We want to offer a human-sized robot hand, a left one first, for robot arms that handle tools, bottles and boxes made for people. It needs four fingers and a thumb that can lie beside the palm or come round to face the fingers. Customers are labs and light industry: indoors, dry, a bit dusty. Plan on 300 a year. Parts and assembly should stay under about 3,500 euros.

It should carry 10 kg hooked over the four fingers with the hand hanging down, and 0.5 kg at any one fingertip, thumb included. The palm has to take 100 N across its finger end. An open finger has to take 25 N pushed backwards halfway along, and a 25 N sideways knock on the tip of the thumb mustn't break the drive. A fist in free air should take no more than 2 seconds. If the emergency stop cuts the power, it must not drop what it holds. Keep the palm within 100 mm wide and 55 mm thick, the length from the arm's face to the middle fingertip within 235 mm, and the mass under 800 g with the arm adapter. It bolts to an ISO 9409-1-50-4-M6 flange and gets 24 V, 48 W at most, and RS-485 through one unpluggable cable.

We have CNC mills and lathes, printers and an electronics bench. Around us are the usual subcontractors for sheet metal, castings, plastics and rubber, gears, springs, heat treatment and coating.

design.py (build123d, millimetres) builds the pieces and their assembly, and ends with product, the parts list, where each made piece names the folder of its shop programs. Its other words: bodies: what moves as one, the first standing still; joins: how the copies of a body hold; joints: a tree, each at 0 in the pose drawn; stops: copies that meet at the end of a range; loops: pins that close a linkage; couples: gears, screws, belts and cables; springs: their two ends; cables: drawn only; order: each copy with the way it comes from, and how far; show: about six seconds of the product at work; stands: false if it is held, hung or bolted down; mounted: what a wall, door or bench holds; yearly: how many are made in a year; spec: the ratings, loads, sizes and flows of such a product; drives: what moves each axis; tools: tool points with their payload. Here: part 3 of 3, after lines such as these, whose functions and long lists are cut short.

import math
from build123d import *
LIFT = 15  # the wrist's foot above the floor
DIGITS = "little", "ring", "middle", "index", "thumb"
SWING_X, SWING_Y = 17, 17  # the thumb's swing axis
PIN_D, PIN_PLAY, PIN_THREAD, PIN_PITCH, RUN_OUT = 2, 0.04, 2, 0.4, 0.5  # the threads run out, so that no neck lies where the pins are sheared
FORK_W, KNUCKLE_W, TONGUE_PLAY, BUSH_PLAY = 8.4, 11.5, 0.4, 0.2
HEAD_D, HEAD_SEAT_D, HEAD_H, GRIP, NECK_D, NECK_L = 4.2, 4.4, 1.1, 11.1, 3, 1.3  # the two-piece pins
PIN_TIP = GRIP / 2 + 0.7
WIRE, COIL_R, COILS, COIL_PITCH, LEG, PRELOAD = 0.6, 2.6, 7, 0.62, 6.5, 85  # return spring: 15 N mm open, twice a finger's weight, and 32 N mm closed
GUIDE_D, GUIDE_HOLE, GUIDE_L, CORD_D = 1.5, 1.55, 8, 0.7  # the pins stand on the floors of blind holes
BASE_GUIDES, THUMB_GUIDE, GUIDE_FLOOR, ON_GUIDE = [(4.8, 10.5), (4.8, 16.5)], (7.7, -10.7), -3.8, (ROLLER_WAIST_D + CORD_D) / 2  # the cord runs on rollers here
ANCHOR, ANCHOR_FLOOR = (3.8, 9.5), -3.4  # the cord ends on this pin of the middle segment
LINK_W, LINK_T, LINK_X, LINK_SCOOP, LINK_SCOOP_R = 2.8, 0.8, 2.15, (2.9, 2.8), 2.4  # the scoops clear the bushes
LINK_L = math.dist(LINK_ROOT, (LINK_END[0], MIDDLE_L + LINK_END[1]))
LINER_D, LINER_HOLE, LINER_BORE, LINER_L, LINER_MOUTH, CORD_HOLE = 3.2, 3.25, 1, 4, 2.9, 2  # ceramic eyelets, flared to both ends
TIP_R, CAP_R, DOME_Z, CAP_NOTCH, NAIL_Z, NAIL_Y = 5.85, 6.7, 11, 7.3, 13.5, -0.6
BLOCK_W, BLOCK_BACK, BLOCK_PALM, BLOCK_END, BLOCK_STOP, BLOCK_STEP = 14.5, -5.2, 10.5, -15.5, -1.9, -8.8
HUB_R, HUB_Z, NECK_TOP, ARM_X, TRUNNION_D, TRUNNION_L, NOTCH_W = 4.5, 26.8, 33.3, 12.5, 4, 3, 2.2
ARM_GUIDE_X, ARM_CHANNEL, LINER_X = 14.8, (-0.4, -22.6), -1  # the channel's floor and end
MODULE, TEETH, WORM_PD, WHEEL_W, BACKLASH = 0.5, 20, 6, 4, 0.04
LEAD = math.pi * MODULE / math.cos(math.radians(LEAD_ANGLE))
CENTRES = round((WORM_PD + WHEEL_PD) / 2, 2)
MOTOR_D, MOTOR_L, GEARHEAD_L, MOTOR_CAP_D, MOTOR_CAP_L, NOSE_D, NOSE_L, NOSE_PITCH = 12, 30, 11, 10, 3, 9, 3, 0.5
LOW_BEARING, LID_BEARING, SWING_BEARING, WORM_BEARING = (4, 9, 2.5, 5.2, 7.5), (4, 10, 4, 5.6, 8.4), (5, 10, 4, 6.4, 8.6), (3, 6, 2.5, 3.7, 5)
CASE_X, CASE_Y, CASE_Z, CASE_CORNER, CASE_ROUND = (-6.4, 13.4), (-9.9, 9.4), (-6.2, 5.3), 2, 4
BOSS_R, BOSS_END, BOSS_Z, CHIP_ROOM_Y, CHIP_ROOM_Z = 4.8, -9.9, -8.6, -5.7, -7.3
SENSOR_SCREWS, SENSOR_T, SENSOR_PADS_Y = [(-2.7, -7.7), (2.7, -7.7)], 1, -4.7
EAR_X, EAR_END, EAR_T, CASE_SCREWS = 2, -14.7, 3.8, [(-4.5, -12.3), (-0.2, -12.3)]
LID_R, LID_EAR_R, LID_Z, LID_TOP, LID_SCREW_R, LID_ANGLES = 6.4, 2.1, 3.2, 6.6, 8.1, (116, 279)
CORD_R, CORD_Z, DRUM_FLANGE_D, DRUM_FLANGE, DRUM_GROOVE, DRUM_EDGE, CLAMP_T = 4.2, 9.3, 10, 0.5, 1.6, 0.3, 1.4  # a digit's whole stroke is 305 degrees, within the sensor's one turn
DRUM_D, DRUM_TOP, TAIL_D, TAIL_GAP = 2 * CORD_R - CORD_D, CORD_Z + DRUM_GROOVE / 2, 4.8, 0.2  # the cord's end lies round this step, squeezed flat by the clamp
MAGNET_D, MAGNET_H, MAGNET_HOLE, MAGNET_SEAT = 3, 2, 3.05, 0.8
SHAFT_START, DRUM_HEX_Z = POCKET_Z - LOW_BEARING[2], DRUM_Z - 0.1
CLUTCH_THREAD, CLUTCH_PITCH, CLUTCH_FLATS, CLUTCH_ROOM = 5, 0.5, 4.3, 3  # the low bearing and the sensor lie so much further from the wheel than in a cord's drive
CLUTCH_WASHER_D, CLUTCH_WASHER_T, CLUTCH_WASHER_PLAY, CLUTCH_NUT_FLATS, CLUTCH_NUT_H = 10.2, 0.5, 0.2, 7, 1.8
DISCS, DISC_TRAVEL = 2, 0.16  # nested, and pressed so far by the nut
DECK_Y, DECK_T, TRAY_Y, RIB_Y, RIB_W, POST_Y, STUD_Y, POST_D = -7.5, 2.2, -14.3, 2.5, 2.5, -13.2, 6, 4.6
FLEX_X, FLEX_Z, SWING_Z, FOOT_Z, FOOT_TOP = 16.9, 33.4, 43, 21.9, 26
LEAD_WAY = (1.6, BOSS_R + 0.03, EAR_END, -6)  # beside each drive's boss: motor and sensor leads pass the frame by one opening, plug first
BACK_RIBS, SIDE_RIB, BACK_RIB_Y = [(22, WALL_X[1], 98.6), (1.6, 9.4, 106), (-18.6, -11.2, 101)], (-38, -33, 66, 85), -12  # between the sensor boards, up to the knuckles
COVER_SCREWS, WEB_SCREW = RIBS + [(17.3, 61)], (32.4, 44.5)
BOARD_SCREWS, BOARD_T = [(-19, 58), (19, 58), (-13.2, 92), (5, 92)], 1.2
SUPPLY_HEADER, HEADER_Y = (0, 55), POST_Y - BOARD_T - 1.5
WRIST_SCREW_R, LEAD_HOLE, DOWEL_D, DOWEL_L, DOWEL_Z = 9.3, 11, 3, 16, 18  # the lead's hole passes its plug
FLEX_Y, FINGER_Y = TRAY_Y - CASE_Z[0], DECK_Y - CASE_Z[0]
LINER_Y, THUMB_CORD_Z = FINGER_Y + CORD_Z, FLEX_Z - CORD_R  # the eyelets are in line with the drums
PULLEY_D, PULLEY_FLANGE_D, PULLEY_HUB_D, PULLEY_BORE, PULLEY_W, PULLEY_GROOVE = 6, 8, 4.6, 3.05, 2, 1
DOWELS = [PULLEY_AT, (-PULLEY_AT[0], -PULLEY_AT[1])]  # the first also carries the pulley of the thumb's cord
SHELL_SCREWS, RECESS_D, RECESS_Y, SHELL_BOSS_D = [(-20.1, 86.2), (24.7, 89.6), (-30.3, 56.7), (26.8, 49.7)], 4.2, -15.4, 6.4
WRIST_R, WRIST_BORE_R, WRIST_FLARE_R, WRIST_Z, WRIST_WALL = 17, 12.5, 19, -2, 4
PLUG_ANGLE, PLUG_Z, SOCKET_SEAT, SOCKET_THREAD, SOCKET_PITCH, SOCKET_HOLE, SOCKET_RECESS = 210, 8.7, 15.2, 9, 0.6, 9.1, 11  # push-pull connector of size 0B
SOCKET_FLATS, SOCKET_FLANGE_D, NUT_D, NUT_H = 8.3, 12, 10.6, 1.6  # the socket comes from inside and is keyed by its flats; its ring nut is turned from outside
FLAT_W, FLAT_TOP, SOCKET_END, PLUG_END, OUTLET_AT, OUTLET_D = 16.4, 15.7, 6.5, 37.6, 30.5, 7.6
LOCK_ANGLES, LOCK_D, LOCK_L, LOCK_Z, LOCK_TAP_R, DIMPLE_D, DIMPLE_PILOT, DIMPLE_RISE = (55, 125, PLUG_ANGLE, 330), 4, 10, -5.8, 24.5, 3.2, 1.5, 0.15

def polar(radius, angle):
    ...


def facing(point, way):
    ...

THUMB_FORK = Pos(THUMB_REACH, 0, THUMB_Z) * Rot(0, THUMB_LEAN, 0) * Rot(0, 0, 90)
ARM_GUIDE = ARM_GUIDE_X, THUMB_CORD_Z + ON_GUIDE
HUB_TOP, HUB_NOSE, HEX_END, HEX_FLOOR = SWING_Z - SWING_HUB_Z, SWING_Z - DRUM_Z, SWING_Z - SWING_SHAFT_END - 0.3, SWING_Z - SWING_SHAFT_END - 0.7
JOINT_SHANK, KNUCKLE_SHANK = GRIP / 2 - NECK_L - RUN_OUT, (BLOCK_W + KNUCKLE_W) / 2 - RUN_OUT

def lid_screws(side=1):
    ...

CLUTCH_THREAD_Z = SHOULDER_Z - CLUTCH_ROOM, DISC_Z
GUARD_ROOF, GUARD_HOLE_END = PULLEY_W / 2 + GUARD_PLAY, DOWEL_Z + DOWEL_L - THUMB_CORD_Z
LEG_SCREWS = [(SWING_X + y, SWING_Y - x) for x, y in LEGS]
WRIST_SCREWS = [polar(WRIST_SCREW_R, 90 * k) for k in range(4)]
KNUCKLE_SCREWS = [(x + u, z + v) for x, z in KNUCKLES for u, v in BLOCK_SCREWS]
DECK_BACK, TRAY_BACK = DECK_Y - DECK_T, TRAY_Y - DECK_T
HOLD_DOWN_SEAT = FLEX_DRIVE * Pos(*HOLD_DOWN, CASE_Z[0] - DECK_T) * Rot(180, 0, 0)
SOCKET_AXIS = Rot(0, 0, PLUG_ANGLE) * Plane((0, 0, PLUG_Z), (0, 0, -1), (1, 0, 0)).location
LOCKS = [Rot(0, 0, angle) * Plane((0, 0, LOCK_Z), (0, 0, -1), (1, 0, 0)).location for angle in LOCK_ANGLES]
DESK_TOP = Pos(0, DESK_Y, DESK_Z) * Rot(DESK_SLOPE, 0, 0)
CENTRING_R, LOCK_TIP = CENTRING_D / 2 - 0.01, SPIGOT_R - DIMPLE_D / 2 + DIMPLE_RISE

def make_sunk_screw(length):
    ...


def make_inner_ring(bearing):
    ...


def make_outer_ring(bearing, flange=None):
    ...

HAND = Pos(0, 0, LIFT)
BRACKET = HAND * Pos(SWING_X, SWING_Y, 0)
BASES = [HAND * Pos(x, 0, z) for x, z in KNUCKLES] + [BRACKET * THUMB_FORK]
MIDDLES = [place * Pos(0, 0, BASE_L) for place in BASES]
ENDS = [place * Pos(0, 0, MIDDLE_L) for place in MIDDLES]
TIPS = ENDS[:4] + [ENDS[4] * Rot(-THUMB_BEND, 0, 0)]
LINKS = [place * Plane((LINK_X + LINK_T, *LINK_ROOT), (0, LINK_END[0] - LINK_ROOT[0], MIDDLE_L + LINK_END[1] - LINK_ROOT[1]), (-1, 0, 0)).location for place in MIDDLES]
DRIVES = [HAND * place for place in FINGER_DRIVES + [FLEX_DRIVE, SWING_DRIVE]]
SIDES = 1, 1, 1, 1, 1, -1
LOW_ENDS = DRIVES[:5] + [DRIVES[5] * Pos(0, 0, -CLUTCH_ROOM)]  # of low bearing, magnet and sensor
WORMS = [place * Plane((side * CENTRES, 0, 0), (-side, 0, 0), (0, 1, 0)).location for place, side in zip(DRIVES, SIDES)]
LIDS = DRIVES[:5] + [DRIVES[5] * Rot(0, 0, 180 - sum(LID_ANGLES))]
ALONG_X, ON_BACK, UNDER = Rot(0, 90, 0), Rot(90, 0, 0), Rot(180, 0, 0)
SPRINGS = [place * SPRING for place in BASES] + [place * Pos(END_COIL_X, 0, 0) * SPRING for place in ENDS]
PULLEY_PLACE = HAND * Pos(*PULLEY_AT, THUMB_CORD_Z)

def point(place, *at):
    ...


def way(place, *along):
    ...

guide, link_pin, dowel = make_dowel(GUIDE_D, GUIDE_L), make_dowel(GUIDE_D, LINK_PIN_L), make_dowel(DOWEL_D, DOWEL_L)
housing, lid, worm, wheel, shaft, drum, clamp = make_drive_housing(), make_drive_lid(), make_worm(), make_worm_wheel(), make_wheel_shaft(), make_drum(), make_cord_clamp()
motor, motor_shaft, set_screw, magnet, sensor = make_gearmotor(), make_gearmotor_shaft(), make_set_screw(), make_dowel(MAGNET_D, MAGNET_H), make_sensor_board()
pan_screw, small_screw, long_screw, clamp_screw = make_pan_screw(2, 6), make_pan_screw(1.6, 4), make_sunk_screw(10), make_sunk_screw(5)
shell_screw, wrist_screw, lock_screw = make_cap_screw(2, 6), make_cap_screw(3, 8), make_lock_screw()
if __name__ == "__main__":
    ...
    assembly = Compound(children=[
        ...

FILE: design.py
        DRIVES[5] * Pos(0, 0, LID_Z) * make_inner_ring(SWING_BEARING),  # Swing bearing inner ring-1
        DRIVES[5] * Pos(0, 0, LID_Z) * make_outer_ring(SWING_BEARING),  # Swing bearing outer ring-1
        *[place * drum for place in DRIVES[:5]],  # Drum
        *[place * Pos(0, 0, DRUM_TOP) * clamp for place in DRIVES[:5]],  # Cord clamp
        *[place * Pos(0, 0, DRUM_TOP + CLAMP_T) * clamp_screw for place in DRIVES[:5]],  # Clamp screw
        *[place * Pos(0, 0, SHAFT_START + MAGNET_SEAT - MAGNET_H) * magnet for place in LOW_ENDS],  # Magnet
        *[place * Pos(0, 0, BOSS_Z - SENSOR_T) * sensor for place in LOW_ENDS],  # Sensor board
        *[place * Pos(*spot, BOSS_Z - SENSOR_T) * UNDER * small_screw for place in LOW_ENDS for spot in SENSOR_SCREWS],  # Sensor screw
        *[place * Pos(*spot, LID_TOP) * pan_screw for place in LIDS for spot in lid_screws()],  # Lid screw
        *[place * Pos(*spot, CASE_Z[0] - DECK_T) * UNDER * pan_screw for place in DRIVES[:5] for spot in CASE_SCREWS],  # Drive screw
        HAND * HOLD_DOWN_SEAT * make_sunk_screw(6),  # Hold-down screw-1
        *[HAND * Pos(x, DECK_BACK, z) * ON_BACK * long_screw for x, z in KNUCKLE_SCREWS],  # Knuckle screw
        *[HAND * Pos(x, y, FOOT_Z) * UNDER * long_screw for x, y in LEG_SCREWS],  # Leg screw
        *[HAND * Pos(x, POST_Y - BOARD_T, z) * ON_BACK * pan_screw for x, z in BOARD_SCREWS],  # Board screw
        *[HAND * facing((x, STUD_Y + 1.5, z), (0, 1, 0)) * pan_screw for x, z in COVER_SCREWS],  # Cover screw
        HAND * facing((WEB_SCREW[0], RIB_Y + 1.5, WEB_SCREW[1]), (0, 1, 0)) * pan_screw,  # Cover screw
        *[HAND * Pos(x, RECESS_Y, z) * ON_BACK * shell_screw for x, z in SHELL_SCREWS],  # Shell screw
        *[HAND * Pos(x, y, DOWEL_Z) * dowel for x, y in DOWELS],  # Wrist dowel
        *[HAND * Pos(x, y, FOOT_Z - WRIST_WALL) * UNDER * wrist_screw for x, y in WRIST_SCREWS],  # Wrist screw
        *[HAND * place * Pos(0, 0, LOCK_TIP) * lock_screw for place in LOCKS],  # Lock screw
    ])


# ---------------------------------------------------------------- Product
# A digit is underactuated: its one cord pulls on knuckle and middle joint, and the link makes the end joint turn with the middle one. In free air the knuckle
# closes first, at 3 to 4 N in the cord; once the base segment meets the work, the other two close round it. The levers are graded, so that a force on
# the pad holds them straight: for each newton the knuckle asks 7 to 12 N of the cord, and they would bend at 15.
JOINTS, BODY = ("knuckle", "middle joint", "end joint"), [*DIGITS, "swing"]
FINGER_RANGES, THUMB_RANGES = (90, 90), (60, 80)  # of knuckle and middle joint; in free air the thumb's rubbers meet at 68
CORD_EFFICIENCY, SPRING_TORQUE = [0.97] * 4 + [0.79], 0.015  # over eyelet, rollers and pulley; N m
CORD_STARTS = [(LINER_Y, BLOCK_STEP - 1.5)] * 4 + [(THUMB_GUIDE[0] + ON_GUIDE, THUMB_GUIDE[1])]


def cord_span(k, angle):
    """Length and lever of the cord across a knuckle, up to the back of the first roller."""
    start = Vector(CORD_STARTS[k])
    to_roller = Vector(BASE_GUIDES[0]).rotate(Axis.Z, -angle) - start
    heading = math.atan2(to_roller.Y, to_roller.X) + math.asin(ON_GUIDE / to_roller.length)
    length = math.sqrt(to_roller.length**2 - ON_GUIDE**2) + ON_GUIDE * (heading - math.radians(90 - angle))
    return length, start.X * math.sin(heading) - start.Y * math.cos(heading)


def lead(d, finish, *corners):
    """A lead in the palm along straight runs, with bends of three diameters."""
    points = [Vector(c) + Vector(0, 0, LIFT) for c in corners]
    runs = [(b - a).normalized() for a, b in zip(points, points[1:])]
    through = [(points[0], runs[0])]
    for p, before, after in zip(points[1:], runs, runs[1:]):
        reach = 3.05 * d * math.tan(math.radians(before.get_angle(after)) / 2)
        through += [(p - before * reach, before)] if (p - before * reach - through[-1][0]).dot(before) > 0.3 else []
        through += [(p + after * reach, after)]
    through += [(points[-1], runs[-1])] if (points[-1] - through[-1][0]).length > 0.3 else []
    return {"d": d, "finish": finish, "through": [["palm", [round(v, 2) for v in p], [round(v, 3) for v in run]] for p, run in through]}


def cord(k):
    """Braided polyethylene, 700 N: round the drum, through the eyelet and over the rollers to a spliced eye, which is hitched to the anchor pin in the gap of the bent
    middle joint. Its other end is knotted and melted, and lies in the drum's pocket. A new cord is drawn in on the old one, and no rubber comes off."""
    name, on_pulley = DIGITS[k], (PULLEY_D + CORD_D) / 2
    stop = lambda body, place, at, along: [body, point(place, *at), way(place, *Vector(along).normalized())]
    leaves = 360 if k < 4 else 540
    through = [stop(f"{name} drum", DRIVES[k], (*polar(CORD_R, leaves - a), CORD_Z + a / 720), (*polar(1, leaves - a + 90), 0)) for a in (270, 180, 90, 0)]
    if k < 4:
        through += [stop("palm", BASES[k], (0, LINER_Y, z), (0, 0, 1)) for z in (BLOCK_END, CORD_STARTS[k][1] - 0.5)]
    else:
        through += [stop("palm", PULLEY_PLACE, (*polar(on_pulley, a), 0), (*polar(1, a - 90), 0)) for a in (270, 200, 135)]
        through += [stop("palm", BRACKET, (-3, -1.4, THUMB_CORD_Z), (1, 0.8, 0))] + [stop("thumb bracket", BRACKET, (x, 0, THUMB_CORD_Z), (1, 0, 0)) for x in (LINER_X + LINER_L / 2, ARM_GUIDE_X)]
        through += [stop("thumb bracket", BRACKET * Pos(ARM_GUIDE[0], 0, ARM_GUIDE[1]) * ON_BACK, (*polar(ON_GUIDE, a), 0), (*polar(1, a + 90), 0)) for a in (-35, 23)]
        through += [stop("thumb bracket", BASES[k] * Pos(0, *THUMB_GUIDE), (0, *polar(ON_GUIDE, a)), (0, *polar(1, a + 90))) for a in (-59, -20, 19)]
    through += [stop(f"{name} base", BASES[k], (0, y - ON_GUIDE, z), (0, 0, 1)) for y, z in BASE_GUIDES]
    through += [stop(f"{name} middle", MIDDLES[k], (0, ANCHOR[0], ANCHOR[1] - GUIDE_D / 2), (0, 0, 1))]
    return {"d": CORD_D, "finish": "white plastic", "through": through}


def made(folder, material, finish, **more):
    return {"folder": folder, "material": material, "finish": finish, **more}


def steel(name, grams, **more):
    return {"bought": name, "material": "hardened steel", "finish": "steel", "grams": grams, **more}


def tapped(d, pitch, start, end, male=False):
    return {"male": male, "d": d, "pitch": pitch, "from": list(start), "to": list(end)}


def put(copies, place, along, travel, **more):
    return {"put": [copies] if isinstance(copies, str) else copies, "from": way(place, *along), "travel": travel, **more}


def numbers(name, *ns):
    return [f"{name}-{n}" for n in ns]


def rings(kind, n):
    return [f"{kind} bearing inner ring-{n}", f"{kind} bearing outer ring-{n}"]


def races(n):
    return [f"Thrust bearing shaft washer-{n}", f"Thrust bearing housing washer-{n}"]


def geared(joint, n, leverage, winding, spring=0):
    """What gearmotor n gives at a joint through its worm; leverage and winding are the cord's, for torque and for speed without load. The peak is that of the current limit."""
    at_joint = lambda torque: round(torque * TEETH * WORM_EFFICIENCY * leverage - spring, 2)
    peak = MOTOR_PEAK * min(SHUNTS) / SHUNTS[n - 1]
    return {"joint": joint, "by": [f"Gearmotor-{n}", f"Gearmotor shaft-{n}"], "rated": at_joint(MOTOR_RATED), "peak": at_joint(peak), "speed": round(6 * MOTOR_RPM / TEETH / winding)}


def bent(joint, angle, *digits):
    return {f"{name} {joint}": angle for name in digits}


# The motor gives 8.7 mN m an ampere, and its gearhead 80 % of 35 times that. Rated: 0.205 A, 1.7 W in the winding, 100 N in a cord. The controller reads the shunts (ohms)
# and holds the peak to 0.33 A, 160 N, of a stall current of 0.6 A, by PWM of 100 kHz with slow decay; the thumb's cord, which pulls with its worm on the lid's bearing, has 0.275 A.
# The bridges' own trip lies above the crest of that current. The controller allows a peak for 2 s, and switches a motor off once its drum has stopped: the worm then keeps the grip.
MOTOR_RPM, MOTOR_OHMS, MOTOR_RATED, MOTOR_PEAK, SHUNTS, WORM_EFFICIENCY = 740, 40, 0.05, 0.08, (0.68, 0.68, 0.68, 0.68, 0.82, 0.68), 0.42
GREY, DARK, SILVER = "#5c5c5e plastic", "#58585a anodised", "#d4d5d7 anodised"
MOTOR = f"coreless planetary gear motor 12 mm, 35:1, 24 V, {MOTOR_OHMS} ohm, {MOTOR_RPM} rpm, {MOTOR_RATED} N m rated, {MOTOR_PEAK} N m at 0.33 A, nose M{NOSE_D} x {NOSE_PITCH}"
CONNECTOR = "push-pull circular connector 0B, 4 poles, 7 A, rear-mounted socket with elbow plug"
BEARINGS = {"Shaft": ("684, open, 4 x 9 x 2.5", 0.2, 0.45), "Lid": ("MR104ZZ 4 x 10 x 4", 0.4, 0.9), "Swing": ("MR105ZZ 5 x 10 x 4", 0.4, 0.8), "Worm": ("MF63ZZ 3 x 6 x 2.5, flanged", 0.1, 0.25)}  # grams of the rings
pieces = {
    "Frame": made("frame", "aluminium 7075-T6", "aluminium"),
    "Back shell": made("back_shell", "aluminium 6061-T6", SILVER),
    "Palm cover": made("palm_cover", "PA12", "#d4d5d7 paint"),
    "Web cover": made("web_cover", "PA12", "#d4d5d7 paint"),
    "Palm pad": made("palm_pad", "rubber NBR", GREY),
    "Controller": made("controller", "FR4", "green"),
    "Sensor board": made("sensor_board", "FR4", "green"),
    "Wrist": made("wrist", "aluminium 6061-T6", "aluminium"),
    "Base": made("base", "aluminium 6061-T6", DARK),
    "Base fascia": made("base_fascia", "aluminium 5052-H32", DARK),
    "Knuckle block": made("knuckle_block", "aluminium 7075-T6", DARK),
    "Little knuckle block": made("knuckle_block", "aluminium 7075-T6", SILVER),
    "Thumb bracket": made("thumb_bracket", "aluminium 7075-T6", "#3c3c3e anodised"),
    **{name: made(name.lower().replace(" ", "_"), "aluminium 7075-T6", DARK) for name in ("Base segment", "Middle segment", "Fingertip", "Thumb tip")},
    **{name: made(name.lower().replace(" ", "_"), "rubber NBR", GREY) for name in ("Base sleeve", "Middle sleeve", "Fingertip cap", "Thumb base sleeve", "Thumb middle sleeve", "Thumb cap")},
    "Link": made("link", "stainless spring steel 301", "stainless steel"),
    "Knuckle pin": made("knuckle_pin", "alloy steel 42CrMo4", "blackened steel"),
    "Thumb pivot pin": made("thumb_pivot_pin", "alloy steel 42CrMo4", "nickel"),
    "Joint pin": made("joint_pin", "alloy steel 42CrMo4", "blackened steel"),
    "Joint nut": made("joint_nut", "stainless steel 303", "blackened steel"),
    **{name: made(name.lower().replace(" ", "_"), "phosphor bronze", "bronze") for name in ("Knuckle bush", "Joint bush", "Roller", "Pulley", "Bearing sleeve")},
    "Return spring": made("return_spring", "spring steel", "steel", flexible=True),
    **{name: made(name.lower().replace(" ", "_"), "aluminium 6061-T6", "aluminium") for name in ("Drive housing", "Swing housing", "Drive lid", "Swing lid", "Pulley guard")},
    "Worm": made("worm", "case-hardening steel 16MnCr5", "steel"),  # flanks case-hardened and polished
    "Worm wheel": made("worm_wheel", "phosphor bronze", "bronze"),  # hard-drawn bar; run in with its worm, in grease
    "Swing wheel": made("swing_wheel", "phosphor bronze", "bronze"),  # likewise
    "Clutch washer": made("clutch_washer", "stainless spring steel 301", "stainless steel"),
    "Clutch nut": made("clutch_nut", "stainless steel 303", "stainless steel", threads=[tapped(CLUTCH_THREAD, CLUTCH_PITCH, (0, 0, 0), (0, 0, CLUTCH_NUT_H))]),
    "Disc spring": {"bought": "disc spring DIN 2093 B, 10 x 5.2 x 0.4, 209 N", "material": "spring steel 51CrV4", "finish": "phosphated, dark grey", "grams": 0.18, "flexible": True},
    **{name: made(name.lower().replace(" ", "_"), "stainless steel 303", "stainless steel") for name in ("Wheel shaft", "Swing shaft")},  # cold-drawn bar, which does not shunt the magnet
    "Drum": made("drum", "aluminium 7075-T6", "aluminium"),
    "Cord clamp": made("cord_clamp", "stainless steel 303", "stainless steel"),
    "Gearmotor": {"bought": MOTOR, "material": "steel", "finish": "steel", "grams": 13.7, "threads": [tapped(NOSE_D, NOSE_PITCH, (0, 0, 0), (0, 0, NOSE_L), True)]},
    "Gearmotor shaft": {"bought": MOTOR, "material": "steel", "finish": "steel", "grams": 0.3},
    **{f"{kind} bearing {ring} ring": steel(f"ball bearing {name}", g) for kind, (name, *grams) in BEARINGS.items() for ring, g in zip(("inner", "outer"), grams)},
    **{f"Thrust bearing {part} washer": steel("thrust ball bearing F3-8M 3 x 8 x 3.5", g) for part, g in (("shaft", 0.3), ("housing", 0.6))},
    "Trunnion bush": {"bought": "flanged plain bush 4 x 5.5 x 4, flange 9.5, plastic", "material": "filled pa6 with solid lubricant", "finish": "dark grey plastic", "grams": 0.12},
    "Lead bush": {"bought": "split nylon cable bush for an 11 mm hole, bore 8", "material": "PA6", "finish": "black plastic", "grams": 0.25},
    "Liner": {"bought": "ceramic thread eyelet 3.2 x 1, 4 long", "material": "alumina ceramic", "finish": "white plastic", "grams": 0.09},
    "Magnet": {"bought": "MAGNET 3x2"},  # magnetised across its diameter
    "Socket": {"bought": CONNECTOR, "material": "brass", "finish": "chrome", "grams": 3.5, "threads": [tapped(SOCKET_THREAD, SOCKET_PITCH, (0, 0, WRIST_BORE_R), (0, 0, SOCKET_SEAT + NUT_H), True)]},
    "Plug": {"bought": CONNECTOR, "material": "brass", "finish": "chrome", "grams": 11},
    "Socket nut": {"bought": "slotted ring nut M9 x 0.6", "material": "brass", "finish": "chrome", "grams": 0.3, "threads": [tapped(SOCKET_THREAD, SOCKET_PITCH, (0, 0, 0), (0, 0, NUT_H))]},
    **{name: steel("hardened dowel pin 1.5 x 8, ISO 8734", 0.11) for name in ("Guide pin", "Anchor pin", "Tip pin")},
    "Link pin": steel("hardened dowel pin 1.5 x 12, ISO 8734", 0.17),
    "Wrist dowel": steel("hardened dowel pin 3 x 16, ISO 8734", 0.88),
    "Lock screw": steel("cone-point set screw M4 x 10, ISO 4027", 0.7, threads=[tapped(LOCK_D, 0.7, (0, 0, LOCK_D / 2), (0, 0, LOCK_L + 0.2), True)]),
    "Thrust washer": {"bought": "ISO7089 M2", "finish": "brass"},
    "Set screw": {"bought": "ISO4026 M1.6x2"},
    "Sensor screw": {"bought": "ISO7045 M1.6x4"},
    "Clamp screw": {"bought": "ISO10642 M2x5"},
    "Hold-down screw": {"bought": "ISO10642 M2x6"},
    **{name: {"bought": "ISO7045 M2x6"} for name in ("Lid screw", "Drive screw", "Board screw", "Cover screw")},
    **{name: {"bought": "ISO10642 M2x10"} for name in ("Knuckle screw", "Leg screw")},
    "Shell screw": {"bought": "ISO4762 M2x6", "finish": "stainless steel"},
    "Wrist screw": {"bought": "ISO4762 M3x8"},
}
pieces["Joint pin"]["threads"] = [tapped(PIN_THREAD, PIN_PITCH, (0, 0, JOINT_SHANK), (0, 0, PIN_TIP), True)]
pieces["Joint nut"]["threads"] = [tapped(PIN_THREAD, PIN_PITCH, (0, 0, -NECK_L), (0, 0, HEAD_H))]
pieces["Swing shaft"]["threads"] = [tapped(CLUTCH_THREAD, CLUTCH_PITCH, *[(0, 0, z) for z in CLUTCH_THREAD_Z], True)]
for name in ("Knuckle pin", "Thumb pivot pin"):
    pieces[name]["threads"] = [tapped(PIN_THREAD, PIN_PITCH, (0, 0, KNUCKLE_SHANK), (0, 0, BLOCK_W), True)]
for name, at in (("Knuckle block", Location()), ("Little knuckle block", Location()), ("Thumb bracket", THUMB_FORK)):
    pieces[name]["threads"] = [tapped(PIN_THREAD, PIN_PITCH, point(at, KNUCKLE_W / 2, 0, 0), point(at, BLOCK_W / 2, 0, 0))]

# Joint nuts, knuckle pins, set screws, clamp screws, lock screws, the clutch's nut and the motors' noses go in with locking compound; the pins are only snug, so that the forks stay free.
ARM_PINS, ARM_ROLLERS = numbers("Guide pin", 11, 12), numbers("Roller", 11, 12)
bodies = {"palm": [], "thumb bracket": ["Thumb bracket-1", *ARM_PINS, *ARM_ROLLERS]}
joins = [["Palm pad-1", "Palm cover-1", "glue"], ["Base fascia-1", "Base-1", "glue"], ["Trunnion bush-1", "Frame-1", "press"], ["Lead bush-1", "Frame-1", "press"], ["Plug-1", "Socket-1", "snap"],
         ["Pulley guard-1", "Wrist dowel-1", "glue"], ["Swing shaft-1", "Thumb bracket-1", "press"], *[[pin, "Thumb bracket-1", "glue"] for pin in ARM_PINS],
         *[[pin, "Frame-1", "press"] for pin in numbers("Wrist dowel", 1, 2)]]
joints = [{"name": "thumb swing", "type": "hinge", "on": "palm", "moves": "thumb bracket", "at": point(BRACKET, 0, 0, HUB_NOSE), "axis": [0, 0, 1], "range": [0, 90]}]
couples, loops, springs, stops, groups, drives = [], [], [], [], [], []

for k, name in enumerate(DIGITS):
    n, thumb = k + 1, k == 4
    ranges = THUMB_RANGES if thumb else FINGER_RANGES
    root, root_body = ("Little knuckle block-1", *numbers("Knuckle block", 1, 2, 3), "Thumb bracket-1")[k], "thumb bracket" if thumb else "palm"
    root_pin = "Thumb pivot pin-1" if thumb else f"Knuckle pin-{n}"
    cores = [root, f"Base segment-{n}", f"Middle segment-{n}", "Thumb tip-1" if thumb else f"Fingertip-{n}"]
    rubbers = ["Thumb base sleeve-1", "Thumb middle sleeve-1", "Thumb cap-1"] if thumb else [f"Base sleeve-{n}", f"Middle sleeve-{n}", f"Fingertip cap-{n}"]
    bushes, coils = [f"Knuckle bush-{n}", *numbers("Joint bush", n, n + 5)], numbers("Return spring", n, n + 5)
    guides, rollers = numbers("Guide pin", 2 * n - 1, 2 * n), numbers("Roller", 2 * n - 1, 2 * n)
    pins = [[root_pin], [f"Joint pin-{n}", f"Joint nut-{n}"], [f"Joint pin-{n + 5}", f"Joint nut-{n + 5}"], []]
    links, names, at = [root_body, f"{name} base", f"{name} middle", f"{name} tip"], [f"{name} {joint}" for joint in JOINTS], (BASES[k], MIDDLES[k], ENDS[k])
    inside = [[*guides, *rollers, coils[0], f"Link pin-{n}"], [f"Anchor pin-{n}"], [coils[1], f"Tip pin-{n}"]]
    bodies[root_body] += [root_pin, f"Liner-{n}"]
    joins += [[f"Liner-{n}", root, "glue"], [f"Link pin-{n}", cores[1], "glue"], [f"Anchor pin-{n}", cores[2], "glue"], *[[pin, cores[1], "glue"] for pin in guides],
              *[[pins[j][0], cores[j], "press"] for j in (1, 2)]]
    for j, place in enumerate(at):
        bodies[links[j + 1]] = [cores[j + 1], rubbers[j], bushes[j], *inside[j], *pins[j + 1]]
        joins += [[bushes[j], cores[j + 1], "press"], [rubbers[j], cores[j + 1], "glue"]]
        joints += [{"name": names[j], "type": "hinge", "on": links[j], "moves": links[j + 1], "at": point(place, 0, 0, 0), "axis": way(place, -1, 0, 0)}]
        if j < 2:
            joints[-1]["range"] = [0, ranges[j]]
            stops += [{"joint": names[j], "at": 0, "between": [cores[j + 1], cores[j]]}]
    stops += [{"joint": names[1], "at": ranges[1], "between": [cores[2], cores[1]]}] * (not thumb)
    bodies[f"{name} link"] = [f"Link-{n}"]
    joints += [{"name": f"{name} link", "type": "hinge", "on": links[1], "moves": f"{name} link", "at": point(LINKS[k], 0, 0, LINK_T / 2), "axis": way(LINKS[k], 0, 0, 1)}]
    loops += [{"between": [f"{name} link", links[3]], "at": point(LINKS[k], LINK_L, 0, LINK_T / 2), "axis": way(LINKS[k], 0, 0, 1)}]
    for coil, place, j in zip(coils, SPRINGS[k::5], (0, 2)):  # the end joint's spring opens the middle joint too
        springs += [{"copy": coil, "from": [links[j], point(place, COIL_R, -LEG, 0)], "to": [links[j + 1], point(place, COIL_R, LEG, COILS * COIL_PITCH)]}]
    # Each coil is captive on its bush; a segment goes into its fork bent, with the spring slack, and is straightened once it is pinned
    groups += [{"group": links[1], "steps": [{"put": [cores[1]]}, put(rollers, at[0], (0, 1, 0), 8), put(guides, at[0], (1, 0, 0), 14), put(rubbers[0], at[0], (0, 0, -1), 30),
                                             put(coils[0], at[0], (0, 0, -1), 16), put(bushes[0], at[0], (1, 0, 0), 16)]},
               {"group": links[2], "steps": [{"put": [cores[2]]}, put(f"Anchor pin-{n}", at[1], (1, 0, 0), 14), put(rubbers[1], at[1], (0, 0, 1), 30), put(bushes[1], at[1], (1, 0, 0), 16)]},
               {"group": links[3], "steps": [{"put": [cores[3]]}, put(rubbers[2], TIPS[k], (0, 0, 1), 30), put(coils[1], at[2], (0, 0, -1), 16), put(bushes[2], at[2], (1, 0, 0), 16),
                                             put(f"Link-{n}", at[2], (0, 1, -1), 12), put(f"Tip pin-{n}", at[2], (1, 0, 0), 14)]}]
    steps = [{"put": [root]}, put(f"Liner-{n}", *((BRACKET, (-1, 0, 0)) if thumb else (at[0], (0, 0, 1))), 9)]
    steps += [put(ARM_ROLLERS, at[0], (0, 1, 0), 12), put(ARM_PINS, at[0], (1, 0, 0), 14)] * thumb
    for j, place in enumerate(at):
        steps += [put(f"@{links[j + 1]}", *((place, (0, 0, 1), 18) if j < 2 else (LINKS[k], (1, 0, 0), 32))), *[put(copy, place, (side, 0, 0), 18) for copy, side in zip(pins[j], (-1, 1))]]
    groups += [{"group": name, "steps": steps + [put(f"Link pin-{n}", at[1], (1, 0, 0), 14)]}]
    (length, lever), closed = cord_span(k, 0), cord_span(k, ranges[0])[0]  # the lever is shortest at the straight knuckle
    winding = round(math.degrees((length - closed) / CORD_R) / ranges[0], 2)  # degrees of the drum for one of the knuckle
    couples += [{"follows": f"{name} drum", "drive": names[0], "ratio": winding, "between": [f"Drum-{n}", cores[1]], "cable": True}]
    drives += [geared(names[0], n, lever / CORD_R * CORD_EFFICIENCY[k], winding, SPRING_TORQUE)]
drives += [geared("thumb swing", 6, 1, 1)]
for joint in joints:
    if joint["name"] in ("thumb knuckle", "thumb middle joint"):
        joint["after"] = {"thumb swing": 90}  # unswung, the thumb closes on the side of the palm

# The swing's clutch is greased, slipped a few turns, and set by its nut to 0.75 to 0.85 N m on a torque gauge, before its shaft goes into the housing.
CLUTCH = ["Clutch washer-1", *numbers("Disc spring", *range(1, DISCS + 1)), "Clutch nut-1"]
for k, name in enumerate(BODY):
    n, drive, axis, swing = k + 1, DRIVES[k], WORMS[k], k == 5
    case, cover, spindle = ("Swing housing-1", "Swing lid-1", "Swing shaft-1") if swing else (f"Drive housing-{n}", f"Drive lid-{n}", f"Wheel shaft-{n}")
    output, low, top, end = "thumb bracket" if swing else f"{name} drum", rings("Shaft", n), rings("Swing", 1) if swing else rings("Lid", n), rings("Worm", n)
    on_seat = ["Swing wheel-1", *CLUTCH] if swing else [f"Worm wheel-{n}"]
    bodies[output] = bodies.get(output, []) + [spindle, *on_seat, f"Magnet-{n}", low[0], top[0]]
    bodies[f"{name} worm"] = [f"Worm-{n}", f"Gearmotor shaft-{n}", f"Set screw-{n}", end[0], races(n)[0]] + ["Bearing sleeve-1", races(7)[0]] * swing
    joins += [[f"Magnet-{n}", spindle, "glue"], *[[on_seat[0], spindle, "press"]] * (not swing), [end[0], f"Worm-{n}", "press"], [top[0], spindle, "press"],
              [end[1], case, "press"], [low[1], case, "press"], [top[1], cover, "press"]]
    joints += [{"name": f"{name} worm", "type": "hinge", "on": "palm", "moves": f"{name} worm", "at": point(axis, 0, 0, 0), "axis": way(axis, 0, 0, 1)}]
    couples += [{"follows": f"{name} worm", "drive": "thumb swing" if swing else output, "ratio": TEETH * SIDES[k], "between": [f"Worm-{n}", on_seat[0]]}]
    on_shaft = [["Bearing sleeve-1"], races(7)] if swing else [[f"Thrust washer-{n}"]]
    groups += [{"group": f"{name} motor", "steps": [{"put": [f"Gearmotor-{n}", f"Gearmotor shaft-{n}"]}, *[put(part, axis, (0, 0, 1), 10) for part in (*on_shaft, f"Worm-{n}")],
                                                    put(f"Set screw-{n}", axis, (0, 1, 0), 6)]},
               {"group": f"{name} lid", "steps": [{"put": [cover]}, put(top, drive, (0, 0, -1), 6)]},
               {"group": f"{name} wheel", "steps": [{"put": [spindle]}, *[put(part, drive, (0, 0, -1), 10 + CLUTCH_ROOM * swing) for part in on_seat]]},
               {"group": f"{name} drive", "steps": [
                   {"put": [case]}, put(end, axis, (0, 0, 1), 5), put(races(n), axis, (0, 0, -1), 26), put(low, drive, (0, 0, 1), 25), put(f"@{name} wheel", drive, (0, 0, 1), 25),
                   put(f"@{name} lid", drive, (0, 0, 1), 16), put(numbers("Lid screw", 2 * n - 1, 2 * n), drive, (0, 0, 1), 18),
                   put(f"@{name} motor", axis, (0, 0, -1), 26, lead=round(LEAD, 4), at=point(axis, 0, 0, 0))]}]  # the last 3 mm go at the nose's own pitch
    if swing:
        groups[-1]["steps"] += [put("@thumb", drive, (0, 0, 1), 20)]
    else:
        bodies[output] += [f"Drum-{n}", f"Cord clamp-{n}", f"Clamp screw-{n}"]
        joints += [{"name": output, "type": "hinge", "on": "palm", "moves": output, "at": point(drive, 0, 0, 0), "axis": way(drive, 0, 0, -1)}]
        groups[-1]["steps"] += [put(f"{part}-{n}", drive, (0, 0, 1), 8) for part in ("Drum", "Cord clamp", "Clamp screw")]
    groups[-1]["steps"] += [put(f"Magnet-{n}", drive, (0, 0, -1), 8), put(f"Sensor board-{n}", drive, (0, 0, -1), 6), put(numbers("Sensor screw", 2 * n - 1, 2 * n), drive, (0, 0, -1), 8)]

PALMWARD, BACKWARD, UP, DOWN = (0, 1, 0), (0, -1, 0), (0, 0, 1), (0, 0, -1)
order = groups + [
    {"group": "base", "steps": [{"put": ["Base-1"]}, put("Base fascia-1", DESK_TOP, UP, 8)]},
    {"group": "cover", "steps": [{"put": ["Palm cover-1"]}, put("Palm pad-1", HAND, PALMWARD, 20)]},
    {"put": ["Frame-1"]},
    put(["Trunnion bush-1", "Lead bush-1"], HAND, UP, 8),
    put("@thumb drive", HAND, PALMWARD, 45),
    *[put(f"@{name} drive", HAND, PALMWARD, 40) for name in DIGITS[:4]],
    put([*numbers("Drive screw", *range(1, 11)), "Hold-down screw-1"], HAND, BACKWARD, 15),
    *[put(f"@{name}", HAND, PALMWARD, 35) for name in DIGITS[:4]],
    put(numbers("Knuckle screw", *range(1, 9)), HAND, BACKWARD, 20),
    put("Pulley-1", HAND, PALMWARD, 25), put(numbers("Wrist dowel", 1, 2), HAND, DOWN, 20),
    {"put": ["Pulley guard-1"], "path": [[0, 0, GUARD_HOLE_END + PULLEY_W], [0, 25, 0]]},
    put("Web cover-1", HAND, PALMWARD, 30), put("Cover screw-5", HAND, PALMWARD, 30),
    {"put": ["@swing drive"], "path": [[0, 0, TRUNNION_L + 0.1], [0, 35, 0]]},
    put(numbers("Leg screw", 1, 2), HAND, DOWN, 15),
    put("Wrist-1", HAND, DOWN, 15), put(numbers("Wrist screw", 1, 2, 3, 4), HAND, DOWN, 40),
    {"put": ["Socket-1"], "path": [way(SOCKET_AXIS, 0, 0, -4.5), [0, 0, -28]]}, put("Socket nut-1", SOCKET_AXIS, UP, 8),
    put("Controller-1", HAND, BACKWARD, 15), put(numbers("Board screw", 1, 2, 3, 4), HAND, BACKWARD, 15),
    put("@cover", HAND, PALMWARD, 45), put(numbers("Cover screw", 1, 2, 3, 4), HAND, PALMWARD, 30),
    put("Back shell-1", HAND, BACKWARD, 60), put(numbers("Shell screw", 1, 2, 3, 4), HAND, BACKWARD, 20),
    put("@base", HAND, DOWN, 15), *[put(f"Lock screw-{n}", place, UP, 20) for n, place in enumerate(LOCKS, 1)],
    put("Plug-1", SOCKET_AXIS, UP, 12),
]

# Rails: 24 V from a supply of 5 A or more, through the wrist's socket, a fast 2 A fuse and a diode against changed poles to three dual bridges, which give
# each motor up to 0.33 A (1.9 A in all, for 2 s); a suppressor diode takes surges, and all capacitors are 50 V ceramics.
# 3.3 V, 0.15 A, comes from the controller's step-down converter to the microcontroller, the RS-485 transceiver and the six angle sensors.
# The supply lead (24 V, ground, RS-485 pair) ends at J7, where a suppressor array clamps the pair. Drives 1 to 6 (little, ring, middle, index, thumb, swing) have the keyed plugs J1 to J6:
# a two-core ribbon from a bridge to the motor, and a three-core ribbon from the sensor board to an analogue input. A drive is wired and tried on the bench.
# The host's emergency stop cuts the 24 V; the worms (4.8 degrees of lead) lock themselves, so there are no brakes and the grip stays.
# If the controller is dead, the back shell comes off, away from the work, and a battery on a drive's plug opens that digit.
Y, UNDER_BOARD, OVER_TRAY, ON_SENSOR = HEADER_Y, (POST_Y + BACK_RIB_Y) / 2, TRAY_BACK - 0.7, BOSS_Z - SENSOR_T - 0.55


def on_drive(k, *at):
    return point(HAND.inverse() * DRIVES[k], *at)


def to_motor(k, back):
    """From behind the frame through the opening beside a drive's boss, and along the motor to its cap."""
    x, y, z, end = (LEAD_WAY[0] + LEAD_WAY[1]) / 2, -12, CASE_Z[0] + 0.7, CASE_Y[0] - MOTOR_L
    return [on_drive(k, *at) for at in ((x, y, back), (x, y, z), (x, end + 2.4, z), (CENTRES - 3.3, end + 0.6, -3.75))]


def to_sensor(k):
    return point(HAND.inverse() * LOW_ENDS[k], 0, SENSOR_PADS_Y, ON_SENSOR)


motor_leads = [
    [(-22, Y, 66.8), (-25.2, Y, 66.8), *to_motor(0, Y - FINGER_Y)],
    [(-22, Y, 75.8), (-27.5, Y, 75.8), (-27.5, UNDER_BOARD, 80.4), *to_motor(1, UNDER_BOARD - FINGER_Y)],
    [(22, Y, 75.8), (27.5, Y, 75.8), (27.5, UNDER_BOARD, 83.5), *to_motor(2, UNDER_BOARD - FINGER_Y)],
    [(22, Y, 66.8), (32.3, -14.5, 66.8), *to_motor(3, -13 - FINGER_Y)],
    [(9.4, Y, 55), (9.4, Y, 53.6), (9.4, -19.2, 49.5), (4.9, -19.2, 44), *to_motor(4, -19.2 - FLEX_Y)],
    [(-11.8, Y, 55), (-11.8, Y, 53.8), (-11.8, OVER_TRAY, 51.4), (-5.8, OVER_TRAY, 40), (-5.8, OVER_TRAY, 34.2), (-5.6, 4.4, 34.2), (-23.6, 4.2, 37.5), (-25.4, 5.7, 39.25)],
]
sensor_leads = [
    [(-22, Y, 69.2), (-31.5, -15.4, 69.2), (-31.5, -12.4, 77), (-26, -11.6, 77), to_sensor(0)],
    [(-22, Y, 78.2), (-26.3, Y, 78.2), (-26.3, UNDER_BOARD, 82.6), (-5.5, UNDER_BOARD, 81.3), to_sensor(1)],
    [(22, Y, 78.2), (29.5, Y, 78.2), (29.5, UNDER_BOARD, 85.8), (15, UNDER_BOARD, 86.4), to_sensor(2)],
    [(22, Y, 69.2), (29, -15.6, 69.2), (35.5, -14, 72), (35.5, -12, 78.5), to_sensor(3)],
    [(11.8, Y, 55), (11.8, Y, 53.6), (12.2, -18.3, 50), to_sensor(4)],
    [(-9.4, Y, 55), (-9.4, Y, 53.8), (-9.4, OVER_TRAY, 51.4), (-4.7, OVER_TRAY, 40.4), (-4.7, OVER_TRAY, 34.3), (-4.4, 0.6, 34.3), (-4.4, 0.6, 43.6), (-4.4, 7.2, 52.4), (-1, SWING_Y, 53.1 + CLUTCH_ROOM), to_sensor(5)],
]
supply_lead = [(*polar(SOCKET_END, PLUG_ANGLE), PLUG_Z), (1, 0.5, PLUG_Z), (-1.6, 0.6, 31), (-2.6, -17.9, 31), (-1, -17.9, 46), (SUPPLY_HEADER[0], Y, 53), (SUPPLY_HEADER[0], Y, SUPPLY_HEADER[1])]
cables = [cord(k) for k in range(5)] + [lead(2.4, "black rubber", *supply_lead)] + [lead(0.9, "red plastic", *run) for run in motor_leads] + [lead(0.9, "blue plastic", *run) for run in sensor_leads]

FINGERS, PINCH = DIGITS[:4], {"thumb swing": 75, "thumb knuckle": 10, "index knuckle": 81}
MOVES = [
    (bent("knuckle", 88, *FINGERS), 0.8), (bent("middle joint", 65, *FINGERS), 0.5),
    (bent("middle joint", 0, "index", "middle"), 0.5), (bent("knuckle", 0, "index", "middle"), 0.8),
    ({**bent("middle joint", 0, "ring", "little"), "thumb swing": PINCH["thumb swing"]}, 0.5), ({**bent("knuckle", 0, "ring", "little"), **PINCH}, 0.8),
    ({"index knuckle": 0, "thumb swing": 90}, 0.7),
    ({"thumb knuckle": 32, "thumb middle joint": 25}, 0.5),
    ({"thumb knuckle": 0, "thumb middle joint": 0}, 0.5), ({"thumb swing": 0}, 0.5),
]
pose, show = {joint["name"]: 0 for joint in joints if "range" in joint}, []
for move, seconds in MOVES:
    pose = {**pose, **move}
    show += [{"move": pose, "seconds": seconds}]

product = {
    "name": "Five-finger cord-driven robot hand",
    "yearly": 300,
    "pieces": pieces,
    "bodies": bodies,
    "joins": joins,
    "joints": joints,
    "loops": loops,
    "stops": stops,
    "couples": couples,
    "springs": springs,
    "drives": drives,
    "tools": [{"on": "Frame-1", "at": point(HAND, 0, 30, 95), "payload_kg": 10},
              *[{"on": f"Fingertip-{k + 1}", "at": point(TIPS[k], 0, CAP_R, DOME_Z), "payload_kg": 0.5} for k in range(4)],
              {"on": "Thumb tip-1", "at": point(TIPS[4], 0, CAP_R, DOME_Z), "payload_kg": 0.5}],
    "cables": cables,
    "order": order,
    "stands": False,
    "mounted": ["Base-1"],
    "show": show,
    "spec": {"grams": 615, "volts": 24, "watts": 48, "mates": [["Base-1", "PCD 50"]],
             "loads": [{"on": "Frame-1", "newtons": 100, "way": [0, 1, 0], "at": point(HAND, 0, DECK_Y, 95)}, {"on": "Middle segment-3", "newtons": 25, "way": [0, -1, 0]}]},
}
